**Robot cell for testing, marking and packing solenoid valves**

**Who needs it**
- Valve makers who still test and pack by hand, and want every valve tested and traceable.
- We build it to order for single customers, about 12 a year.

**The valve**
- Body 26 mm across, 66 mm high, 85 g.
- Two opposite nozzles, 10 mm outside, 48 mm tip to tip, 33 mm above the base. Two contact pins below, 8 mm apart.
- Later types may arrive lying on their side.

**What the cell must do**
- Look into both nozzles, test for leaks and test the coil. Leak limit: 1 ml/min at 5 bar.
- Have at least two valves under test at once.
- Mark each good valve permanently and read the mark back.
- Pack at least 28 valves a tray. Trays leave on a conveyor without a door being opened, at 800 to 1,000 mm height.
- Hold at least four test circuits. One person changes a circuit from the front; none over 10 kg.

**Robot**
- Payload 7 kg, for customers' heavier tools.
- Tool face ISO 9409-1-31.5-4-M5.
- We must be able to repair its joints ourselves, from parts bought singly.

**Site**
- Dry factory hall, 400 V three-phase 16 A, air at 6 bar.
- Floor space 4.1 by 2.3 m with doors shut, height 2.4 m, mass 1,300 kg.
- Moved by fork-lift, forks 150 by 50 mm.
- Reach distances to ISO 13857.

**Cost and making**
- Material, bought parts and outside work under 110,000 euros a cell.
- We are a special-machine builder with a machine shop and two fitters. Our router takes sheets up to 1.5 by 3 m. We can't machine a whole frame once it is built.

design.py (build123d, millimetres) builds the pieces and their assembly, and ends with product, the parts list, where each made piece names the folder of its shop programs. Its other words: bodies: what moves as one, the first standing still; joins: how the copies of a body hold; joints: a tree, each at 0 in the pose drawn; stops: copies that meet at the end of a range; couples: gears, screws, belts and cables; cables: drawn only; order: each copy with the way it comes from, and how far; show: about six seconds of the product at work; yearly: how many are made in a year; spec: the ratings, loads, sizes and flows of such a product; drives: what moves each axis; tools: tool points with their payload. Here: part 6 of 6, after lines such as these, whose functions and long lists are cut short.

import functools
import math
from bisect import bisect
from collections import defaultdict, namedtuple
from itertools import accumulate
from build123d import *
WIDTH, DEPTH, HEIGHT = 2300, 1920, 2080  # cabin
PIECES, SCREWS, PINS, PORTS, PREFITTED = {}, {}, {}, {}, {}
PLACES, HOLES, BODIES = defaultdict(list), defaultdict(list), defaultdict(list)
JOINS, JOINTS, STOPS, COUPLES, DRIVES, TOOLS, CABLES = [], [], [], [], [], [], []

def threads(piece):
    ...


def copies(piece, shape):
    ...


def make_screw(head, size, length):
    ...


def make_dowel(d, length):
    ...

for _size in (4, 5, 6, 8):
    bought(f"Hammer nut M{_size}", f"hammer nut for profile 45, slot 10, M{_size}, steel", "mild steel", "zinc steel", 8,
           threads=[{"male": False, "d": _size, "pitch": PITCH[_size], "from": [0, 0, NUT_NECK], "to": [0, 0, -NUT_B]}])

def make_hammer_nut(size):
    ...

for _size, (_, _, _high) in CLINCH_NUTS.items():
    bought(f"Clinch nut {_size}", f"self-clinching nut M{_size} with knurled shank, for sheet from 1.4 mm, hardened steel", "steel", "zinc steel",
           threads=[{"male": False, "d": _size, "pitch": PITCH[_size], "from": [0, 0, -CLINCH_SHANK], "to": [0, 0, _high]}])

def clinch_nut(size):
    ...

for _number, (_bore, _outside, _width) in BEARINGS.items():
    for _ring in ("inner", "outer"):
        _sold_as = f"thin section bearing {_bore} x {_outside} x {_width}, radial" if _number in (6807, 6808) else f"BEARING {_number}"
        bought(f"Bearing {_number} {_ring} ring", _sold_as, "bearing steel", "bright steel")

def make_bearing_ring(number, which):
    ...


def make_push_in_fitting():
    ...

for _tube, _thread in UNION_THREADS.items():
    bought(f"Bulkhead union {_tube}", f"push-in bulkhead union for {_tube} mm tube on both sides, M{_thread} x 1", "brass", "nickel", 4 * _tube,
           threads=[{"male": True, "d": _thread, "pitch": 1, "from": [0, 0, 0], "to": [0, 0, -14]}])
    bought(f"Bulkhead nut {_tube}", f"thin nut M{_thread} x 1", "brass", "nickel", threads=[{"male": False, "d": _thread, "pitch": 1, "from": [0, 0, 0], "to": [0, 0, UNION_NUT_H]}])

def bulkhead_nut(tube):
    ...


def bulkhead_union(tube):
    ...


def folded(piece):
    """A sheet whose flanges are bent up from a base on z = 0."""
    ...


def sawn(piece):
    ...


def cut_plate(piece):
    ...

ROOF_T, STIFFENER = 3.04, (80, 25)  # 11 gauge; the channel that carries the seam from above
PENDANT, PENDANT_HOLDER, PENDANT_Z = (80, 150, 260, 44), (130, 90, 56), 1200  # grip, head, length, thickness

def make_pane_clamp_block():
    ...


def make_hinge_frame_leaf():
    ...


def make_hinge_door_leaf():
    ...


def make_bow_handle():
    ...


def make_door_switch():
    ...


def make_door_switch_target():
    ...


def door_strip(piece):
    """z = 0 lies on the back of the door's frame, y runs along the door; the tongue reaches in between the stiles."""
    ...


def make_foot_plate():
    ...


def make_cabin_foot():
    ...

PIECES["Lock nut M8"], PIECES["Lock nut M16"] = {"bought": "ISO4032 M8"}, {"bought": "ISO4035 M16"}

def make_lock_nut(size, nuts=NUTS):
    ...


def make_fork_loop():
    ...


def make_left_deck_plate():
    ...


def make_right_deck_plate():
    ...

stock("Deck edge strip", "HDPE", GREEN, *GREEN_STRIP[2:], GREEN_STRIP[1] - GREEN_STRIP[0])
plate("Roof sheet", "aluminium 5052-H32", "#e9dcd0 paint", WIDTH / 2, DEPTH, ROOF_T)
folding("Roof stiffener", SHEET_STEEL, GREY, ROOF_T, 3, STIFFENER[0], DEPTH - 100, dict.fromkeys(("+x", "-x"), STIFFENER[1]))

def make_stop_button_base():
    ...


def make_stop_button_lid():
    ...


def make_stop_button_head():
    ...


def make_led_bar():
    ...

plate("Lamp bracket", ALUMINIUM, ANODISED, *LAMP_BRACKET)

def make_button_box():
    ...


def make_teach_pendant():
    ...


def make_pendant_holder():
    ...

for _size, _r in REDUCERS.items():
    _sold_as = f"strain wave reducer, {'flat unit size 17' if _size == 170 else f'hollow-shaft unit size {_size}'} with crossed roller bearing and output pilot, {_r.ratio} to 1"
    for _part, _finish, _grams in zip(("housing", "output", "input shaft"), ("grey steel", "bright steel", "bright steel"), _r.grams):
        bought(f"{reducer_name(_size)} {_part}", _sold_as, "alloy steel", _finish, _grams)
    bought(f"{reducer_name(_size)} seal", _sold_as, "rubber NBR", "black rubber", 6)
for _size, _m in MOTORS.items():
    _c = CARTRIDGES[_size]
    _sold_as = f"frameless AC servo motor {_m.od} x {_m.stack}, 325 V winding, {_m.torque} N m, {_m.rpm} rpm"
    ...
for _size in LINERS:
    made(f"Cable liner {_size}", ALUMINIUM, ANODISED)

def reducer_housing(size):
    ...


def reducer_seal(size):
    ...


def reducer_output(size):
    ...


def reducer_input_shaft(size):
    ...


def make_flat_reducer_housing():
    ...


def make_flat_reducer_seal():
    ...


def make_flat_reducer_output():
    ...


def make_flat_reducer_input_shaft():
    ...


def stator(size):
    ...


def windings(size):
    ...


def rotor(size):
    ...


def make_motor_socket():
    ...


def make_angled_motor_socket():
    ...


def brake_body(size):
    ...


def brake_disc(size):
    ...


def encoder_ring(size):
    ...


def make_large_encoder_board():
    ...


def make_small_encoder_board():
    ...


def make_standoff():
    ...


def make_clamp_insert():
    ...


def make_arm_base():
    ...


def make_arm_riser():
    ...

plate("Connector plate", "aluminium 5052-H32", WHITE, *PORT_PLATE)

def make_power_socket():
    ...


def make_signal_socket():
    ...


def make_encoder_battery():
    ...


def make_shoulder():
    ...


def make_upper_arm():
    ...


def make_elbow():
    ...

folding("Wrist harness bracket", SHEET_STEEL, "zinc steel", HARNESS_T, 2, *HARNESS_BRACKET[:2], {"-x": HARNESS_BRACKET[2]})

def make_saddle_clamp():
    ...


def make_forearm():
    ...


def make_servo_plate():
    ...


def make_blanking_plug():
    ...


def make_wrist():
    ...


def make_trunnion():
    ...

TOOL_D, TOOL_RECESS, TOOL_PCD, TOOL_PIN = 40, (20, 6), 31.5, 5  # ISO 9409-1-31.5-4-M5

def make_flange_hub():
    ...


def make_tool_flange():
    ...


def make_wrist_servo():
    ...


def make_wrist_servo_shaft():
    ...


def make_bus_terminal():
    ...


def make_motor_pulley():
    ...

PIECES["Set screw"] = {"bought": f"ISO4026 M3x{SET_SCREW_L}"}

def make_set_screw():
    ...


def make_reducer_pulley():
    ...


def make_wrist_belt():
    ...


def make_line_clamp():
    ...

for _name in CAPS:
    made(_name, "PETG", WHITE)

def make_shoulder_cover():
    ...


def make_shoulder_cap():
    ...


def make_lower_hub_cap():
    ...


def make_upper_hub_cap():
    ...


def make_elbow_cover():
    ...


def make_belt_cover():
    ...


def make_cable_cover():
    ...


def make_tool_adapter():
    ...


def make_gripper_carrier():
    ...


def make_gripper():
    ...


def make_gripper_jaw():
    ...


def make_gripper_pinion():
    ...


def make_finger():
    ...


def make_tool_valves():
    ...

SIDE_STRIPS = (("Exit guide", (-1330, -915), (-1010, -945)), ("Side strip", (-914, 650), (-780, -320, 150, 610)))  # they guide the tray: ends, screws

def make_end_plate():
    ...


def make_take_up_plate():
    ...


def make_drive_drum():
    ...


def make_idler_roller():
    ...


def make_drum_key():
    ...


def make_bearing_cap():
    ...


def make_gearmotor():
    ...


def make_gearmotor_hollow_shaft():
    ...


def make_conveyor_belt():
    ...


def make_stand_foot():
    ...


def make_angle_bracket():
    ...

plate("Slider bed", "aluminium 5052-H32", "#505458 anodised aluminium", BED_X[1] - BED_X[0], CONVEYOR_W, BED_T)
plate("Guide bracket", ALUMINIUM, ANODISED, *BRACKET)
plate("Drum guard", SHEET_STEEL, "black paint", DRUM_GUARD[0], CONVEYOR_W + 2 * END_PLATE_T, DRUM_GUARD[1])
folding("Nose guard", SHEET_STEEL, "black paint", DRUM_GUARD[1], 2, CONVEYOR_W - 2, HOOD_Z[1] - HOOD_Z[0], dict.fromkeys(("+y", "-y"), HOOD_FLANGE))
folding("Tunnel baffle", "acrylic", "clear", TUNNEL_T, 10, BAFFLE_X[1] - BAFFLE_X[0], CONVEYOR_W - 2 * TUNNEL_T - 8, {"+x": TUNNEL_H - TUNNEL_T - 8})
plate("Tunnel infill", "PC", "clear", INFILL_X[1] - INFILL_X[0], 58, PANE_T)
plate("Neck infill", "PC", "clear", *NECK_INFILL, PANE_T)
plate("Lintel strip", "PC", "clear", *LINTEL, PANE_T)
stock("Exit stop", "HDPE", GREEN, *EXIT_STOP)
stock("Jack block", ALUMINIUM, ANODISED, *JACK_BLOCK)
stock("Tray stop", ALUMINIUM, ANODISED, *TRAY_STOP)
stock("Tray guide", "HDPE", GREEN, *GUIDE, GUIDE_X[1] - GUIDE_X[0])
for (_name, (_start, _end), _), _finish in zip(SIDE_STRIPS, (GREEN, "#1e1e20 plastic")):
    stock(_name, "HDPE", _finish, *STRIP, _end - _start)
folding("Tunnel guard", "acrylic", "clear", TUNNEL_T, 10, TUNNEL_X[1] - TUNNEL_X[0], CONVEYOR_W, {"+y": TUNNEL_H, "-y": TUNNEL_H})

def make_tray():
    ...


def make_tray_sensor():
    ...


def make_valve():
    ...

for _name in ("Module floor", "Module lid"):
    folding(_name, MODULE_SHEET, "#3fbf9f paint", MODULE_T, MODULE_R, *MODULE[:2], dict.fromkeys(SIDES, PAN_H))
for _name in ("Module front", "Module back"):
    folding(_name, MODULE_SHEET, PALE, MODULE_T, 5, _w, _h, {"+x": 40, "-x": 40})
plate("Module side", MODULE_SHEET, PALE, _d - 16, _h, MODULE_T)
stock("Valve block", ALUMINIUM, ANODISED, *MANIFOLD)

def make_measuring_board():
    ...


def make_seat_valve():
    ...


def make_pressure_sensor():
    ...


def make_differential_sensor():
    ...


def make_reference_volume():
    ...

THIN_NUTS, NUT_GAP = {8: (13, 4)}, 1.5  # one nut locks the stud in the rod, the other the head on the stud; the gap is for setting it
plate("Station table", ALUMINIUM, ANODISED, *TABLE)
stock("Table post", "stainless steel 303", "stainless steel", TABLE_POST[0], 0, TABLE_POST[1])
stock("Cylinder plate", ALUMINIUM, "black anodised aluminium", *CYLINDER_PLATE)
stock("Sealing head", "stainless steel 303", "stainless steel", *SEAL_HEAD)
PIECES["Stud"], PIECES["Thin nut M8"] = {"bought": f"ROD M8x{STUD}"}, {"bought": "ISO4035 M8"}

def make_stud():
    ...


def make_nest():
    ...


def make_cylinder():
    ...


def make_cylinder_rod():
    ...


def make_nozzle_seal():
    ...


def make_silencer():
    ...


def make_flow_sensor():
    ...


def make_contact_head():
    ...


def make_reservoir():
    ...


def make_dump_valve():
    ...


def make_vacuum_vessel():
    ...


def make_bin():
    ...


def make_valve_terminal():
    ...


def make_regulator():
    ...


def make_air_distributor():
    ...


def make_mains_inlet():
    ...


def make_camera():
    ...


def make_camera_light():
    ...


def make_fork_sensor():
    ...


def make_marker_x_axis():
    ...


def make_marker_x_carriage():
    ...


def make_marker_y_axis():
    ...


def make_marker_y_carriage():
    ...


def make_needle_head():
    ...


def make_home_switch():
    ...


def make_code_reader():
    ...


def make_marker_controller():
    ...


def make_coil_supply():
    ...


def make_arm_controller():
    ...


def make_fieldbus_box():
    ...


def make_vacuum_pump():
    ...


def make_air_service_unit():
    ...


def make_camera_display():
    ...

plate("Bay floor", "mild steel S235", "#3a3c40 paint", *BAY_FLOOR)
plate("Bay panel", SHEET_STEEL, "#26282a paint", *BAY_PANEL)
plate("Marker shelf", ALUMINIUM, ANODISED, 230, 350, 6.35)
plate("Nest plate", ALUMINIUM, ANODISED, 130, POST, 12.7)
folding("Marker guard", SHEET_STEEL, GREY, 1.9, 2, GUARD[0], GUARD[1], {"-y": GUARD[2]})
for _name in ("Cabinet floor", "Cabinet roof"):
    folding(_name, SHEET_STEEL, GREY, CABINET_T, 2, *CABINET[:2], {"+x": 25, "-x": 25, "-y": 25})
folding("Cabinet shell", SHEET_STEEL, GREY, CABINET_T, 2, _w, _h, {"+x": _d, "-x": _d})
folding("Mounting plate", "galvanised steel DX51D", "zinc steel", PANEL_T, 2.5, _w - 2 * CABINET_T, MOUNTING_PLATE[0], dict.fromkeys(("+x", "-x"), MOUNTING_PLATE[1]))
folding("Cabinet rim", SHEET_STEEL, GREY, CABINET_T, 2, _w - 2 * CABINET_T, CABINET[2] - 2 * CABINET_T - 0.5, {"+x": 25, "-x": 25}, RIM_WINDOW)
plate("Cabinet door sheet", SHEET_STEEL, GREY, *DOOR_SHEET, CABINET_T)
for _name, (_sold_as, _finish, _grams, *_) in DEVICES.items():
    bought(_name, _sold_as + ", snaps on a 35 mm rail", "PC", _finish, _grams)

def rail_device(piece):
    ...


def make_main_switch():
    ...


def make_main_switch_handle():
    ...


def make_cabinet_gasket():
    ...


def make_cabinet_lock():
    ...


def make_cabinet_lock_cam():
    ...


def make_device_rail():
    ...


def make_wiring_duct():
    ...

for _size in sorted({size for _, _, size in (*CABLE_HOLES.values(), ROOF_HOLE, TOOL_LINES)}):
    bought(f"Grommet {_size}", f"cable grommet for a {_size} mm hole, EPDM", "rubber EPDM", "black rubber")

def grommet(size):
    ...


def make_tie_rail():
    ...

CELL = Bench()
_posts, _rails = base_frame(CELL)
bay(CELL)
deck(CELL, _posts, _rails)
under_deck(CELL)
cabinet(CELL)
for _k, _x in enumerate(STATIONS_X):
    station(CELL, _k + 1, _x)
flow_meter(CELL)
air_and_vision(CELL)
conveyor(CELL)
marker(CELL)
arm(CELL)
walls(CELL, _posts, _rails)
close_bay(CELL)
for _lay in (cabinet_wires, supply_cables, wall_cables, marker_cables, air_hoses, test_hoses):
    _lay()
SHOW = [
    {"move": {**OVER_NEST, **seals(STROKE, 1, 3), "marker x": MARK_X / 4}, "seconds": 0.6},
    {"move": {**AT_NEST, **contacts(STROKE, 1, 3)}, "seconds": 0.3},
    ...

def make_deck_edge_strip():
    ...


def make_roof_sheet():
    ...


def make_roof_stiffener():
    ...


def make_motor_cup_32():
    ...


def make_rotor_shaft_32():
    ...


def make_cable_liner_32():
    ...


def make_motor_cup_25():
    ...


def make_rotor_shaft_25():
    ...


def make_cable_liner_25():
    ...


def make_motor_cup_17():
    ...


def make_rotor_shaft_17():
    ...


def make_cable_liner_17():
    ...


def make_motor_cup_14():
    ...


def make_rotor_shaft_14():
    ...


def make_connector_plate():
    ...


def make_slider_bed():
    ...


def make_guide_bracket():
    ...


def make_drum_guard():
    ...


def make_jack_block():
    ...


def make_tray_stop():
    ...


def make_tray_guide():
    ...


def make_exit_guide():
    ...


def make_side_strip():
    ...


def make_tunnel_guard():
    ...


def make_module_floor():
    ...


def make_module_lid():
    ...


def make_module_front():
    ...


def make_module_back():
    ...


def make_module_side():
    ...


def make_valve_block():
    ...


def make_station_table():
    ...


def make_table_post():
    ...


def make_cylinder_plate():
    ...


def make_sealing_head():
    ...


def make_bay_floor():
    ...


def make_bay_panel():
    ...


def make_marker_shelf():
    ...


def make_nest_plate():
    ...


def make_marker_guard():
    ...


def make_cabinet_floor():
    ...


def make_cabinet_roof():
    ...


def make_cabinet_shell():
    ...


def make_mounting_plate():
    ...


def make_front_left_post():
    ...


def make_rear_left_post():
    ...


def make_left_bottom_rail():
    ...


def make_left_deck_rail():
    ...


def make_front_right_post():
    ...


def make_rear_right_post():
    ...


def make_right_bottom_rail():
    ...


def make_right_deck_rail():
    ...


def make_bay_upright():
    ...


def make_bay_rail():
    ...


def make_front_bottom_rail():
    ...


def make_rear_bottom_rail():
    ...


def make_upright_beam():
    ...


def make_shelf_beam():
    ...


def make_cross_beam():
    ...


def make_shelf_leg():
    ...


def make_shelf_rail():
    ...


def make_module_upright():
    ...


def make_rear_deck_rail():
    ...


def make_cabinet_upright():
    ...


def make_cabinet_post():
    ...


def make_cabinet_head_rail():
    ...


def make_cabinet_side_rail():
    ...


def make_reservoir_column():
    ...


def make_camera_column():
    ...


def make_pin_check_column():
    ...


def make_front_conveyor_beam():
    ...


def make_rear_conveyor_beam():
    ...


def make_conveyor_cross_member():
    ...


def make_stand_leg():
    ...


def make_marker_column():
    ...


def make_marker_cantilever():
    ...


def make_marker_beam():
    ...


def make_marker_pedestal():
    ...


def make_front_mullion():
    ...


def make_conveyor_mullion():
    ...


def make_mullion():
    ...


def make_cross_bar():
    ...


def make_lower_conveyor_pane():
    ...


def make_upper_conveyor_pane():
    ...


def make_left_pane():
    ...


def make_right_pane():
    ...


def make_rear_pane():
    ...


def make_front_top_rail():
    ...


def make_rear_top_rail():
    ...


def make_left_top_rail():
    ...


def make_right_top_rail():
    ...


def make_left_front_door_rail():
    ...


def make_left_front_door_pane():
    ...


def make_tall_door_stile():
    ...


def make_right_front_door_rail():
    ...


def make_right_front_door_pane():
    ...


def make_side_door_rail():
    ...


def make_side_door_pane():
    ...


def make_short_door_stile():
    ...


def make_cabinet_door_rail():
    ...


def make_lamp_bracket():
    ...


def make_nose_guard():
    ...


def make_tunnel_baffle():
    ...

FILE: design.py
def make_tunnel_infill():
    return cut_plate("Tunnel infill")


def make_neck_infill():
    return cut_plate("Neck infill")


def make_lintel_strip():
    return cut_plate("Lintel strip")


def make_exit_stop():
    return sawn("Exit stop")


def make_cabinet_rim():
    return folded("Cabinet rim")


def make_wrist_harness_bracket():
    return folded("Wrist harness bracket")


def make_cabinet_door_sheet():
    return cut_plate("Cabinet door sheet")


def make_left_front_door_strip():
    return door_strip("Left front door strip")


def make_right_front_door_strip():
    return door_strip("Right front door strip")


if __name__ == "__main__":
    assembly = Compound(children=[
        *copies("Foot plate", make_foot_plate()),  # Foot plate
        *copies("Fork loop", make_fork_loop()),  # Fork loop
        *copies("Left deck plate", make_left_deck_plate()),  # Left deck plate
        *copies("Right deck plate", make_right_deck_plate()),  # Right deck plate
        *copies("Deck edge strip", make_deck_edge_strip()),  # Deck edge strip
        *copies("Roof sheet", make_roof_sheet()),  # Roof sheet
        *copies("Roof stiffener", make_roof_stiffener()),  # Roof stiffener
        *copies("Motor cup 32", make_motor_cup_32()),  # Motor cup 32
        *copies("Rotor shaft 32", make_rotor_shaft_32()),  # Rotor shaft 32
        *copies("Cable liner 32", make_cable_liner_32()),  # Cable liner 32
        *copies("Motor cup 25", make_motor_cup_25()),  # Motor cup 25
        *copies("Rotor shaft 25", make_rotor_shaft_25()),  # Rotor shaft 25
        *copies("Cable liner 25", make_cable_liner_25()),  # Cable liner 25
        *copies("Motor cup 17", make_motor_cup_17()),  # Motor cup 17
        *copies("Rotor shaft 17", make_rotor_shaft_17()),  # Rotor shaft 17
        *copies("Cable liner 17", make_cable_liner_17()),  # Cable liner 17
        *copies("Motor cup 14", make_motor_cup_14()),  # Motor cup 14
        *copies("Rotor shaft 14", make_rotor_shaft_14()),  # Rotor shaft 14
        *copies("Large encoder board", make_large_encoder_board()),  # Large encoder board
        *copies("Small encoder board", make_small_encoder_board()),  # Small encoder board
        *copies("Arm base", make_arm_base()),  # Arm base
        *copies("Arm riser", make_arm_riser()),  # Arm riser
        *copies("Connector plate", make_connector_plate()),  # Connector plate
        *copies("Shoulder", make_shoulder()),  # Shoulder
        *copies("Upper arm", make_upper_arm()),  # Upper arm
        *copies("Elbow", make_elbow()),  # Elbow
        *copies("Forearm", make_forearm()),  # Forearm
        *copies("Wrist", make_wrist()),  # Wrist
        *copies("Trunnion", make_trunnion()),  # Trunnion
        *copies("Tool flange", make_tool_flange()),  # Tool flange
        *copies("Shoulder cover", make_shoulder_cover()),  # Shoulder cover
        *copies("Shoulder cap", make_shoulder_cap()),  # Shoulder cap
        *copies("Lower hub cap", make_lower_hub_cap()),  # Lower hub cap
        *copies("Upper hub cap", make_upper_hub_cap()),  # Upper hub cap
        *copies("Elbow cover", make_elbow_cover()),  # Elbow cover
        *copies("Belt cover", make_belt_cover()),  # Belt cover
        *copies("Cable cover", make_cable_cover()),  # Cable cover
        *copies("Tool adapter", make_tool_adapter()),  # Tool adapter
        *copies("Gripper carrier", make_gripper_carrier()),  # Gripper carrier
        *copies("Finger", make_finger()),  # Finger
        *copies("End plate", make_end_plate()),  # End plate
        *copies("Take up plate", make_take_up_plate()),  # Take up plate
        *copies("Drive drum", make_drive_drum()),  # Drive drum
        *copies("Idler roller", make_idler_roller()),  # Idler roller
        *copies("Bearing cap", make_bearing_cap()),  # Bearing cap
        *copies("Slider bed", make_slider_bed()),  # Slider bed
        *copies("Guide bracket", make_guide_bracket()),  # Guide bracket
        *copies("Drum guard", make_drum_guard()),  # Drum guard
        *copies("Jack block", make_jack_block()),  # Jack block
        *copies("Tray stop", make_tray_stop()),  # Tray stop
        *copies("Tray guide", make_tray_guide()),  # Tray guide
        *copies("Exit guide", make_exit_guide()),  # Exit guide
        *copies("Side strip", make_side_strip()),  # Side strip
        *copies("Tunnel guard", make_tunnel_guard()),  # Tunnel guard
        *copies("Tray", make_tray()),  # Tray
        *copies("Module floor", make_module_floor()),  # Module floor
        *copies("Module lid", make_module_lid()),  # Module lid
        *copies("Module front", make_module_front()),  # Module front
        *copies("Module back", make_module_back()),  # Module back
        *copies("Module side", make_module_side()),  # Module side
        *copies("Valve block", make_valve_block()),  # Valve block
        *copies("Measuring board", make_measuring_board()),  # Measuring board
        *copies("Station table", make_station_table()),  # Station table
        *copies("Table post", make_table_post()),  # Table post
        *copies("Cylinder plate", make_cylinder_plate()),  # Cylinder plate
        *copies("Sealing head", make_sealing_head()),  # Sealing head
        *copies("Nest", make_nest()),  # Nest
        *copies("Bay floor", make_bay_floor()),  # Bay floor
        *copies("Bay panel", make_bay_panel()),  # Bay panel
        *copies("Marker shelf", make_marker_shelf()),  # Marker shelf
        *copies("Nest plate", make_nest_plate()),  # Nest plate
        *copies("Marker guard", make_marker_guard()),  # Marker guard
        *copies("Cabinet floor", make_cabinet_floor()),  # Cabinet floor
        *copies("Cabinet roof", make_cabinet_roof()),  # Cabinet roof
        *copies("Cabinet shell", make_cabinet_shell()),  # Cabinet shell
        *copies("Mounting plate", make_mounting_plate()),  # Mounting plate
        *copies("Front left post", make_front_left_post()),  # Front left post
        *copies("Rear left post", make_rear_left_post()),  # Rear left post
        *copies("Left bottom rail", make_left_bottom_rail()),  # Left bottom rail
        *copies("Left deck rail", make_left_deck_rail()),  # Left deck rail
        *copies("Front right post", make_front_right_post()),  # Front right post
        *copies("Rear right post", make_rear_right_post()),  # Rear right post
        *copies("Right bottom rail", make_right_bottom_rail()),  # Right bottom rail
        *copies("Right deck rail", make_right_deck_rail()),  # Right deck rail
        *copies("Bay upright", make_bay_upright()),  # Bay upright
        *copies("Bay rail", make_bay_rail()),  # Bay rail
        *copies("Front bottom rail", make_front_bottom_rail()),  # Front bottom rail
        *copies("Rear bottom rail", make_rear_bottom_rail()),  # Rear bottom rail
        *copies("Upright beam", make_upright_beam()),  # Upright beam
        *copies("Shelf beam", make_shelf_beam()),  # Shelf beam
        *copies("Cross beam", make_cross_beam()),  # Cross beam
        *copies("Shelf leg", make_shelf_leg()),  # Shelf leg
        *copies("Shelf rail", make_shelf_rail()),  # Shelf rail
        *copies("Module upright", make_module_upright()),  # Module upright
        *copies("Rear deck rail", make_rear_deck_rail()),  # Rear deck rail
        *copies("Cabinet upright", make_cabinet_upright()),  # Cabinet upright
        *copies("Cabinet post", make_cabinet_post()),  # Cabinet post
        *copies("Cabinet head rail", make_cabinet_head_rail()),  # Cabinet head rail
        *copies("Cabinet side rail", make_cabinet_side_rail()),  # Cabinet side rail
        *copies("Reservoir column", make_reservoir_column()),  # Reservoir column
        *copies("Camera column", make_camera_column()),  # Camera column
        *copies("Pin check column", make_pin_check_column()),  # Pin check column
        *copies("Front conveyor beam", make_front_conveyor_beam()),  # Front conveyor beam
        *copies("Rear conveyor beam", make_rear_conveyor_beam()),  # Rear conveyor beam
        *copies("Conveyor cross member", make_conveyor_cross_member()),  # Conveyor cross member
        *copies("Stand leg", make_stand_leg()),  # Stand leg
        *copies("Marker column", make_marker_column()),  # Marker column
        *copies("Marker cantilever", make_marker_cantilever()),  # Marker cantilever
        *copies("Marker beam", make_marker_beam()),  # Marker beam
        *copies("Marker pedestal", make_marker_pedestal()),  # Marker pedestal
        *copies("Front mullion", make_front_mullion()),  # Front mullion
        *copies("Conveyor mullion", make_conveyor_mullion()),  # Conveyor mullion
        *copies("Mullion", make_mullion()),  # Mullion
        *copies("Cross bar", make_cross_bar()),  # Cross bar
        *copies("Lower conveyor pane", make_lower_conveyor_pane()),  # Lower conveyor pane
        *copies("Upper conveyor pane", make_upper_conveyor_pane()),  # Upper conveyor pane
        *copies("Left pane", make_left_pane()),  # Left pane
        *copies("Right pane", make_right_pane()),  # Right pane
        *copies("Rear pane", make_rear_pane()),  # Rear pane
        *copies("Front top rail", make_front_top_rail()),  # Front top rail
        *copies("Rear top rail", make_rear_top_rail()),  # Rear top rail
        *copies("Left top rail", make_left_top_rail()),  # Left top rail
        *copies("Right top rail", make_right_top_rail()),  # Right top rail
        *copies("Left front door rail", make_left_front_door_rail()),  # Left front door rail
        *copies("Left front door pane", make_left_front_door_pane()),  # Left front door pane
        *copies("Tall door stile", make_tall_door_stile()),  # Tall door stile
        *copies("Right front door rail", make_right_front_door_rail()),  # Right front door rail
        *copies("Right front door pane", make_right_front_door_pane()),  # Right front door pane
        *copies("Side door rail", make_side_door_rail()),  # Side door rail
        *copies("Side door pane", make_side_door_pane()),  # Side door pane
        *copies("Short door stile", make_short_door_stile()),  # Short door stile
        *copies("Cabinet door rail", make_cabinet_door_rail()),  # Cabinet door rail
        *copies("Servo plate", make_servo_plate()),  # Servo plate
        *copies("Flange hub", make_flange_hub()),  # Flange hub
        *copies("Lamp bracket", make_lamp_bracket()),  # Lamp bracket
        *copies("Nose guard", make_nose_guard()),  # Nose guard
        *copies("Tunnel baffle", make_tunnel_baffle()),  # Tunnel baffle
        *copies("Tunnel infill", make_tunnel_infill()),  # Tunnel infill
        *copies("Neck infill", make_neck_infill()),  # Neck infill
        *copies("Lintel strip", make_lintel_strip()),  # Lintel strip
        *copies("Exit stop", make_exit_stop()),  # Exit stop
        *copies("Cabinet rim", make_cabinet_rim()),  # Cabinet rim
        *copies("Cabinet door sheet", make_cabinet_door_sheet()),  # Cabinet door sheet
        *copies("Left front door strip", make_left_front_door_strip()),  # Left front door strip
        *copies("Right front door strip", make_right_front_door_strip()),  # Right front door strip
        *copies("Hammer nut M4", make_hammer_nut(4)),  # Hammer nut M4
        *copies("Hammer nut M5", make_hammer_nut(5)),  # Hammer nut M5
        *copies("Hammer nut M6", make_hammer_nut(6)),  # Hammer nut M6
        *copies("Hammer nut M8", make_hammer_nut(8)),  # Hammer nut M8
        *copies("Clinch nut 3", clinch_nut(3)),  # Clinch nut 3
        *copies("Clinch nut 4", clinch_nut(4)),  # Clinch nut 4
        *copies("Clinch nut 6", clinch_nut(6)),  # Clinch nut 6
        *copies("Bearing 6801 inner ring", make_bearing_ring(6801, "inner")),  # Bearing 6801 inner ring
        *copies("Bearing 6801 outer ring", make_bearing_ring(6801, "outer")),  # Bearing 6801 outer ring
        *copies("Bearing 6803 inner ring", make_bearing_ring(6803, "inner")),  # Bearing 6803 inner ring
        *copies("Bearing 6803 outer ring", make_bearing_ring(6803, "outer")),  # Bearing 6803 outer ring
        *copies("Bearing 6805 inner ring", make_bearing_ring(6805, "inner")),  # Bearing 6805 inner ring
        *copies("Bearing 6805 outer ring", make_bearing_ring(6805, "outer")),  # Bearing 6805 outer ring
        *copies("Bearing 6807 inner ring", make_bearing_ring(6807, "inner")),  # Bearing 6807 inner ring
        *copies("Bearing 6807 outer ring", make_bearing_ring(6807, "outer")),  # Bearing 6807 outer ring
        *copies("Bearing 6808 inner ring", make_bearing_ring(6808, "inner")),  # Bearing 6808 inner ring
        *copies("Bearing 6808 outer ring", make_bearing_ring(6808, "outer")),  # Bearing 6808 outer ring
        *copies("Bearing 6002 inner ring", make_bearing_ring(6002, "inner")),  # Bearing 6002 inner ring
        *copies("Bearing 6002 outer ring", make_bearing_ring(6002, "outer")),  # Bearing 6002 outer ring
        *copies("Bearing 6004 inner ring", make_bearing_ring(6004, "inner")),  # Bearing 6004 inner ring
        *copies("Bearing 6004 outer ring", make_bearing_ring(6004, "outer")),  # Bearing 6004 outer ring
        *copies("Push-in fitting", make_push_in_fitting()),  # Push-in fitting
        *copies("Bulkhead union 4", bulkhead_union(4)),  # Bulkhead union 4
        *copies("Bulkhead nut 4", bulkhead_nut(4)),  # Bulkhead nut 4
        *copies("Bulkhead union 8", bulkhead_union(8)),  # Bulkhead union 8
        *copies("Bulkhead nut 8", bulkhead_nut(8)),  # Bulkhead nut 8
        *copies("Pane clamp block", make_pane_clamp_block()),  # Pane clamp block
        *copies("Hinge frame leaf", make_hinge_frame_leaf()),  # Hinge frame leaf
        *copies("Hinge door leaf", make_hinge_door_leaf()),  # Hinge door leaf
        *copies("Bow handle", make_bow_handle()),  # Bow handle
        *copies("Door switch", make_door_switch()),  # Door switch
        *copies("Door switch target", make_door_switch_target()),  # Door switch target
        *copies("Cabin foot", make_cabin_foot()),  # Cabin foot
        *copies("Lock nut M8", make_lock_nut(8)),  # Lock nut M8
        *copies("Lock nut M16", make_lock_nut(16)),  # Lock nut M16
        *copies("Stop button base", make_stop_button_base()),  # Stop button base
        *copies("Stop button lid", make_stop_button_lid()),  # Stop button lid
        *copies("Stop button head", make_stop_button_head()),  # Stop button head
        *copies("LED bar", make_led_bar()),  # LED bar
        *copies("Reducer 32 housing", reducer_housing(32)),  # Reducer 32 housing
        *copies("Reducer 32 output", reducer_output(32)),  # Reducer 32 output
        *copies("Reducer 32 input shaft", reducer_input_shaft(32)),  # Reducer 32 input shaft
        *copies("Reducer 32 seal", reducer_seal(32)),  # Reducer 32 seal
        *copies("Reducer 25 housing", reducer_housing(25)),  # Reducer 25 housing
        *copies("Reducer 25 output", reducer_output(25)),  # Reducer 25 output
        *copies("Reducer 25 input shaft", reducer_input_shaft(25)),  # Reducer 25 input shaft
        *copies("Reducer 25 seal", reducer_seal(25)),  # Reducer 25 seal
        *copies("Reducer 17 housing", reducer_housing(17)),  # Reducer 17 housing
        *copies("Reducer 17 output", reducer_output(17)),  # Reducer 17 output
        *copies("Reducer 17 input shaft", reducer_input_shaft(17)),  # Reducer 17 input shaft
        *copies("Reducer 17 seal", reducer_seal(17)),  # Reducer 17 seal
        *copies("Reducer 14 housing", reducer_housing(14)),  # Reducer 14 housing
        *copies("Reducer 14 output", reducer_output(14)),  # Reducer 14 output
        *copies("Reducer 14 input shaft", reducer_input_shaft(14)),  # Reducer 14 input shaft
        *copies("Reducer 14 seal", reducer_seal(14)),  # Reducer 14 seal

        *copies("Flat reducer housing", make_flat_reducer_housing()),  # Flat reducer housing
        *copies("Flat reducer output", make_flat_reducer_output()),  # Flat reducer output
        *copies("Flat reducer input shaft", make_flat_reducer_input_shaft()),  # Flat reducer input shaft
        *copies("Flat reducer seal", make_flat_reducer_seal()),  # Flat reducer seal
        *copies("Stator 32", stator(32)),  # Stator 32
        *copies("Windings 32", windings(32)),  # Windings 32
        *copies("Rotor 32", rotor(32)),  # Rotor 32
        *copies("Brake 32 body", brake_body(32)),  # Brake 32 body
        *copies("Brake 32 disc", brake_disc(32)),  # Brake 32 disc
        *copies("Encoder ring 32", encoder_ring(32)),  # Encoder ring 32
        *copies("Stator 25", stator(25)),  # Stator 25
        *copies("Windings 25", windings(25)),  # Windings 25
        *copies("Rotor 25", rotor(25)),  # Rotor 25
        *copies("Brake 25 body", brake_body(25)),  # Brake 25 body
        *copies("Brake 25 disc", brake_disc(25)),  # Brake 25 disc
        *copies("Encoder ring 25", encoder_ring(25)),  # Encoder ring 25
        *copies("Stator 17", stator(17)),  # Stator 17
        *copies("Windings 17", windings(17)),  # Windings 17
        *copies("Rotor 17", rotor(17)),  # Rotor 17
        *copies("Brake 17 body", brake_body(17)),  # Brake 17 body
        *copies("Brake 17 disc", brake_disc(17)),  # Brake 17 disc
        *copies("Encoder ring 17", encoder_ring(17)),  # Encoder ring 17
        *copies("Stator 14", stator(14)),  # Stator 14
        *copies("Windings 14", windings(14)),  # Windings 14
        *copies("Rotor 14", rotor(14)),  # Rotor 14
        *copies("Brake 14 body", brake_body(14)),  # Brake 14 body
        *copies("Brake 14 disc", brake_disc(14)),  # Brake 14 disc
        *copies("Encoder ring 14", encoder_ring(14)),  # Encoder ring 14
        *copies("Standoff", make_standoff()),  # Standoff
        *copies("Power socket", make_power_socket()),  # Power socket
        *copies("Signal socket", make_signal_socket()),  # Signal socket
        *copies("Blanking plug", make_blanking_plug()),  # Blanking plug
        *copies("Wrist servo", make_wrist_servo()),  # Wrist servo
        *copies("Wrist servo shaft", make_wrist_servo_shaft()),  # Wrist servo shaft
        *copies("Bus terminal", make_bus_terminal()),  # Bus terminal
        *copies("Motor pulley", make_motor_pulley()),  # Motor pulley
        *copies("Set screw", make_set_screw()),  # Set screw
        *copies("Reducer pulley", make_reducer_pulley()),  # Reducer pulley
        *copies("Wrist belt", make_wrist_belt()),  # Wrist belt
        *copies("Gripper", make_gripper()),  # Gripper
        *copies("Gripper jaw", make_gripper_jaw()),  # Gripper jaw
        *copies("Gripper pinion", make_gripper_pinion()),  # Gripper pinion
        *copies("Tool valves", make_tool_valves()),  # Tool valves
        *copies("Drum key", make_drum_key()),  # Drum key
        *copies("Gearmotor", make_gearmotor()),  # Gearmotor
        *copies("Gearmotor hollow shaft", make_gearmotor_hollow_shaft()),  # Gearmotor hollow shaft
        *copies("Conveyor belt", make_conveyor_belt()),  # Conveyor belt
        *copies("Stand foot", make_stand_foot()),  # Stand foot
        *copies("Angle bracket", make_angle_bracket()),  # Angle bracket
        *copies("Tray sensor", make_tray_sensor()),  # Tray sensor
        *copies("Valve", make_valve()),  # Valve
        *copies("Seat valve", make_seat_valve()),  # Seat valve
        *copies("Pressure sensor", make_pressure_sensor()),  # Pressure sensor
        *copies("Reference volume", make_reference_volume()),  # Reference volume
        *copies("Stud", make_stud()),  # Stud
        *copies("Thin nut M8", make_lock_nut(8, THIN_NUTS)),  # Thin nut M8
        *copies("Cylinder", make_cylinder()),  # Cylinder
        *copies("Cylinder rod", make_cylinder_rod()),  # Cylinder rod
        *copies("Nozzle seal", make_nozzle_seal()),  # Nozzle seal
        *copies("Silencer", make_silencer()),  # Silencer
        *copies("Contact head", make_contact_head()),  # Contact head
        *copies("Reservoir", make_reservoir()),  # Reservoir
        *copies("Vacuum vessel", make_vacuum_vessel()),  # Vacuum vessel
        *copies("Bin", make_bin()),  # Bin
        *copies("Valve terminal", make_valve_terminal()),  # Valve terminal
        *copies("Regulator", make_regulator()),  # Regulator
        *copies("Air distributor", make_air_distributor()),  # Air distributor
        *copies("Mains inlet", make_mains_inlet()),  # Mains inlet
        *copies("Camera", make_camera()),  # Camera
        *copies("Camera light", make_camera_light()),  # Camera light
        *copies("Fork sensor", make_fork_sensor()),  # Fork sensor
        *copies("Marker X axis", make_marker_x_axis()),  # Marker X axis
        *copies("Marker X carriage", make_marker_x_carriage()),  # Marker X carriage
        *copies("Marker Y axis", make_marker_y_axis()),  # Marker Y axis
        *copies("Marker Y carriage", make_marker_y_carriage()),  # Marker Y carriage
        *copies("Needle head", make_needle_head()),  # Needle head
        *copies("Marker controller", make_marker_controller()),  # Marker controller
        *copies("Coil supply", make_coil_supply()),  # Coil supply
        *copies("Arm controller", make_arm_controller()),  # Arm controller
        *copies("Fieldbus box", make_fieldbus_box()),  # Fieldbus box
        *copies("Vacuum pump", make_vacuum_pump()),  # Vacuum pump
        *copies("Air service unit", make_air_service_unit()),  # Air service unit
        *copies("Camera display", make_camera_display()),  # Camera display
        *copies("Main switch", make_main_switch()),  # Main switch
        *copies("Contactor", rail_device("Contactor")),  # Contactor
        *copies("Motor starter", rail_device("Motor starter")),  # Motor starter
        *copies("Branch breaker", rail_device("Branch breaker")),  # Branch breaker
        *copies("Fuse module", rail_device("Fuse module")),  # Fuse module
        *copies("Control supply", rail_device("Control supply")),  # Control supply
        *copies("Safety controller", rail_device("Safety controller")),  # Safety controller
        *copies("Cell controller", rail_device("Cell controller")),  # Cell controller
        *copies("Terminal row", rail_device("Terminal row")),  # Terminal row
        *copies("Device rail", make_device_rail()),  # Device rail
        *copies("Wiring duct", make_wiring_duct()),  # Wiring duct
        *copies("Grommet 24", grommet(24)),  # Grommet 24
        *copies("Grommet 40", grommet(40)),  # Grommet 40
        *copies("Grommet 60", grommet(60)),  # Grommet 60
        *copies("Grommet 80", grommet(80)),  # Grommet 80
        *copies("Tie rail", make_tie_rail()),  # Tie rail
        *copies("Motor socket", make_motor_socket()),  # Motor socket
        *copies("Angled motor socket", make_angled_motor_socket()),  # Angled motor socket
        *copies("Encoder battery", make_encoder_battery()),  # Encoder battery
        *copies("Line clamp", make_line_clamp()),  # Line clamp
        *copies("Grommet 14", grommet(14)),  # Grommet 14
        *copies("Wrist harness bracket", make_wrist_harness_bracket()),  # Wrist harness bracket
        *copies("Saddle clamp", make_saddle_clamp()),  # Saddle clamp
        *copies("Clamp insert", make_clamp_insert()),  # Clamp insert
        *copies("Button box", make_button_box()),  # Button box
        *copies("Teach pendant", make_teach_pendant()),  # Teach pendant
        *copies("Pendant holder", make_pendant_holder()),  # Pendant holder
        *copies("Differential sensor", make_differential_sensor()),  # Differential sensor
        *copies("Flow sensor", make_flow_sensor()),  # Flow sensor
        *copies("Dump valve", make_dump_valve()),  # Dump valve
        *copies("Home switch", make_home_switch()),  # Home switch
        *copies("Code reader", make_code_reader()),  # Code reader
        *copies("Reversing starter", rail_device("Reversing starter")),  # Reversing starter
        *copies("Main switch handle", make_main_switch_handle()),  # Main switch handle
        *copies("Cabinet gasket", make_cabinet_gasket()),  # Cabinet gasket
        *copies("Cabinet lock", make_cabinet_lock()),  # Cabinet lock
        *copies("Cabinet lock cam", make_cabinet_lock_cam()),  # Cabinet lock cam
        *copies("Countersunk screw M8x30", make_screw("countersunk", 8, 30)),  # Countersunk screw M8x30
        *copies("Cap screw M8x55", make_screw("cap", 8, 55)),  # Cap screw M8x55
        *copies("Button screw M8x16", make_screw("button", 8, 16)),  # Button screw M8x16
        *copies("Button screw M6x16", make_screw("button", 6, 16)),  # Button screw M6x16
        *copies("Cap screw M6x12", make_screw("cap", 6, 12)),  # Cap screw M6x12
        *copies("Cap screw M6x10", make_screw("cap", 6, 10)),  # Cap screw M6x10
        *copies("Cap screw M8x20", make_screw("cap", 8, 20)),  # Cap screw M8x20
        *copies("Cap screw M8x30", make_screw("cap", 8, 30)),  # Cap screw M8x30
        *copies("Cap screw M5x40", make_screw("cap", 5, 40)),  # Cap screw M5x40
        *copies("Cap screw M5x35", make_screw("cap", 5, 35)),  # Cap screw M5x35
        *copies("Cap screw M5x12", make_screw("cap", 5, 12)),  # Cap screw M5x12
        *copies("Button screw M4x6", make_screw("button", 4, 6)),  # Button screw M4x6
        *copies("Button screw M4x5", make_screw("button", 4, 5)),  # Button screw M4x5
        *copies("Cap screw M6x6", make_screw("cap", 6, 6)),  # Cap screw M6x6
        *copies("Button screw M3x5", make_screw("button", 3, 5)),  # Button screw M3x5
        *copies("Button screw M6x12", make_screw("button", 6, 12)),  # Button screw M6x12
        *copies("Cap screw M8x40", make_screw("cap", 8, 40)),  # Cap screw M8x40
        *copies("Cap screw M8x25", make_screw("cap", 8, 25)),  # Cap screw M8x25
        *copies("Cap screw M6x16", make_screw("cap", 6, 16)),  # Cap screw M6x16
        *copies("Cap screw M6x22", make_screw("cap", 6, 22)),  # Cap screw M6x22
        *copies("Dowel 6x16", make_dowel(6, 16)),  # Dowel 6x16
        *copies("Cap screw M5x30", make_screw("cap", 5, 30)),  # Cap screw M5x30
        *copies("Cap screw M5x20", make_screw("cap", 5, 20)),  # Cap screw M5x20
        *copies("Cap screw M5x14", make_screw("cap", 5, 14)),  # Cap screw M5x14
        *copies("Button screw M6x14", make_screw("button", 6, 14)),  # Button screw M6x14
        *copies("Cap screw M6x18", make_screw("cap", 6, 18)),  # Cap screw M6x18
        *copies("Cap screw M4x10", make_screw("cap", 4, 10)),  # Cap screw M4x10
        *copies("Button screw M4x8", make_screw("button", 4, 8)),  # Button screw M4x8
        *copies("Cap screw M6x30", make_screw("cap", 6, 30)),  # Cap screw M6x30
        *copies("Cap screw M6x55", make_screw("cap", 6, 55)),  # Cap screw M6x55
        *copies("Countersunk screw M5x25", make_screw("countersunk", 5, 25)),  # Countersunk screw M5x25
        *copies("Button screw M6x25", make_screw("button", 6, 25)),  # Button screw M6x25
        *copies("Button screw M5x10", make_screw("button", 5, 10)),  # Button screw M5x10
        *copies("Cap screw M4x40", make_screw("cap", 4, 40)),  # Cap screw M4x40
        *copies("Cap screw M8x35", make_screw("cap", 8, 35)),  # Cap screw M8x35
        *copies("Cap screw M3x18", make_screw("cap", 3, 18)),  # Cap screw M3x18
        *copies("Cap screw M5x16", make_screw("cap", 5, 16)),  # Cap screw M5x16
        *copies("Cap screw M8x18", make_screw("cap", 8, 18)),  # Cap screw M8x18
        *copies("Countersunk screw M6x16", make_screw("countersunk", 6, 16)),  # Countersunk screw M6x16
        *copies("Cap screw M5x10", make_screw("cap", 5, 10)),  # Cap screw M5x10
        *copies("Cap screw M10x30", make_screw("cap", 10, 30)),  # Cap screw M10x30
        *copies("Dowel 8x20", make_dowel(8, 20)),  # Dowel 8x20
        *copies("Cap screw M10x35", make_screw("cap", 10, 35)),  # Cap screw M10x35
        *copies("Cap screw M3x25", make_screw("cap", 3, 25)),  # Cap screw M3x25
        *copies("Cap screw M4x20", make_screw("cap", 4, 20)),  # Cap screw M4x20
        *copies("Cap screw M3x5", make_screw("cap", 3, 5)),  # Cap screw M3x5
        *copies("Cap screw M5x25", make_screw("cap", 5, 25)),  # Cap screw M5x25
        *copies("Dowel 4x10", make_dowel(4, 10)),  # Dowel 4x10
        *copies("Button screw M4x10", make_screw("button", 4, 10)),  # Button screw M4x10
        *copies("Cap screw M5x8", make_screw("cap", 5, 8)),  # Cap screw M5x8
        *copies("Button screw M3x6", make_screw("button", 3, 6)),  # Button screw M3x6
        *copies("Cap screw M3x8", make_screw("cap", 3, 8)),  # Cap screw M3x8
        *copies("Dowel 3x10", make_dowel(3, 10)),  # Dowel 3x10
        *copies("Cap screw M4x16", make_screw("cap", 4, 16)),  # Cap screw M4x16
        *copies("Cap screw M3x16", make_screw("cap", 3, 16)),  # Cap screw M3x16
        *copies("Cap screw M3x14", make_screw("cap", 3, 14)),  # Cap screw M3x14
        *copies("Cap screw M3x10", make_screw("cap", 3, 10)),  # Cap screw M3x10
        *copies("Cap screw M4x12", make_screw("cap", 4, 12)),  # Cap screw M4x12
        *copies("Dowel 5x10", make_dowel(5, 10)),  # Dowel 5x10
        *copies("Cap screw M5x18", make_screw("cap", 5, 18)),  # Cap screw M5x18
        *copies("Cap screw M4x18", make_screw("cap", 4, 18)),  # Cap screw M4x18
        *copies("Button screw M4x4", make_screw("button", 4, 4)),  # Button screw M4x4
        *copies("Button screw M3x8", make_screw("button", 3, 8)),  # Button screw M3x8
        *copies("Countersunk screw M5x14", make_screw("countersunk", 5, 14)),  # Countersunk screw M5x14
        *copies("Countersunk screw M8x16", make_screw("countersunk", 8, 16)),  # Countersunk screw M8x16
        *copies("Button screw M4x12", make_screw("button", 4, 12)),  # Button screw M4x12
        *copies("Button screw M6x10", make_screw("button", 6, 10)),  # Button screw M6x10
        *copies("Cap screw M4x8", make_screw("cap", 4, 8)),  # Cap screw M4x8
        *copies("Cap screw M5x22", make_screw("cap", 5, 22)),  # Cap screw M5x22
        *copies("Countersunk screw M4x14", make_screw("countersunk", 4, 14)),  # Countersunk screw M4x14
        *copies("Cap screw M3x20", make_screw("cap", 3, 20)),  # Cap screw M3x20
        *copies("Button screw M5x12", make_screw("button", 5, 12)),  # Button screw M5x12
        *copies("Dowel 16x30", make_dowel(16, 30)),  # Dowel 16x30
        *copies("Cap screw M3x30", make_screw("cap", 3, 30)),  # Cap screw M3x30
        *copies("Button screw M5x14", make_screw("button", 5, 14)),  # Button screw M5x14
        *copies("Button screw M5x16", make_screw("button", 5, 16)),  # Button screw M5x16
        *copies("Cap screw M4x30", make_screw("cap", 4, 30)),  # Cap screw M4x30
    ])

product = {
    "name": "Robot cell for testing, marking and packing valves",
    "yearly": 12,
    "pieces": {name: {**entry, **({"threads": entry.get("threads", []) + threads(name)} if threads(name) else {})} for name, entry in PIECES.items() if PLACES[name]},
    "bodies": dict(BODIES),
    "joins": JOINS,
    "joints": JOINTS,
    "stops": STOPS,
    "couples": COUPLES,
    "drives": DRIVES,
    "tools": TOOLS,
    # Supply: 400 V three-phase 16 A, from the mains inlet straight to the main switch and its breaker, whose handle is outside the cabinet.
    #   400 V behind two safety contactors in series: a reversing starter for the gearmotor (0.6 A) and a plain one for the vacuum pump (1.1 A), black 8 mm cables.
    #   230 V behind the contactors, on a 10 A breaker with residual current trip: only the drive power of the arm controller (9 A), black cable.
    #   230 V ahead of the contactors, on a second such breaker: marker controller (1.1 A) and coil supply (1.5 A), black cables.
    #   325 V link of the arm controller: an amplifier for each of J1 to J6 (6, 7, 4, 1.8, 2.5 and 1.5 A peak); each orange cable
    #     carries the three phases, earth and the 24 V of that motor's brake (0.5 A at most), and ends in a keyed plug. J5 and J6 share one
    #     harness of eleven loose, greased ETFE cores for 600 V in a braid: AWG 24 for J5's phases and the earth, AWG 26 for J6's and both brakes.
    #   24 V 20 A of the control supply, ahead of the contactors and buffered for 1 s, through the fuse module: logic and brakes of the arm
    #     controller (4 A, blue cable) with its pendant; cell and safety controller; and by grey cables the button box, the exit sensor, the five
    #     measuring boards (0.6 A each, with three seat valves, a gauge and a differential sensor), the regulators, the valve terminal (nine
    #     cylinders, their switches, the tray sensor and the reservoir's dump valve), the service unit's dump valve and the fieldbus box
    #     (lamps, camera, display, fork sensors, flow sensor and door switches).
    #   5 V 1 A and RS-485 from the arm controller's logic: the five encoder boards and the servo's encoder, on the green bus cable,
    #     whose 24 V pair runs past the boards' plugs to the tool's valves and jaw sensors. Each board reads its rotor's angle and counts its turns.
    #   3 V 0.1 mA of the battery in the arm's base, on a core of that cable: with the mains off, two Hall switches on each board go on counting.
    #   48 V 5 A of the marker controller: two stepper drivers and the needle's solenoid, black 5 mm cables; its 24 V: two home switches and
    #     the code reader, grey leads. The arm enters the marker's nest only while the X carriage stands on its switch.
    #   Three channels of 0 to 36 V 2 A of the coil supply: one for each contact head, red four-wire leads.
    # Earth: a core in every mains cable, and a wire from the terminal row to a screw of its own in the mounting plate, the cabinet's shell,
    #   its door and the deck, to which the frame is screwed; another from the arm controller to the arm's base. In the arm, wires run to screws
    #   in shoulder and upper arm, and each motor cable's earth core to its socket's flange or the servo's case, which are screwed to bare
    #   faces of base, shoulder, elbow, forearm and wrist; no bearing lies in an earth path.
    # Stop: the stop buttons and the four door switches, two channels each, go to the safety controller. It has the arm braked, takes the torque
    #   off arm and marker, drops both contactors and the supply of both dump valves; logic and encoders stay on. Only reset and start on the
    #   button box set it going again. With the key at set-up, the pendant's enabling switch lets the arm move at 250 mm/s with a door open,
    #   and its release key lifts one brake at a time without drive power. Safe zones keep the tool 100 mm off panes and roof,
    #   and 120 mm off the slot at the deck's front.
    "cables": CABLES,
    "order": CELL.steps,
    "show": SHOW,
    "spec": {
        "grams": 1150000,
        "size": [WIDTH + PENDANT_HOLDER[2] - SIDE_STRIPS[0][1][0], None, round(HEIGHT + ROOF_T + STIFFENER[1])],
        "volts": 400,
        "watts": 3500,
        "flows": [{"of": "air", "bar": 6, "in": PORTS["front seal 1"][1], "out": PORTS["front seal 1 mouth"][1], "bore": 4}],  # through a sealing head
        "mates": [["Tool flange-1", f"PCD {TOOL_PCD}"]],
    },
}
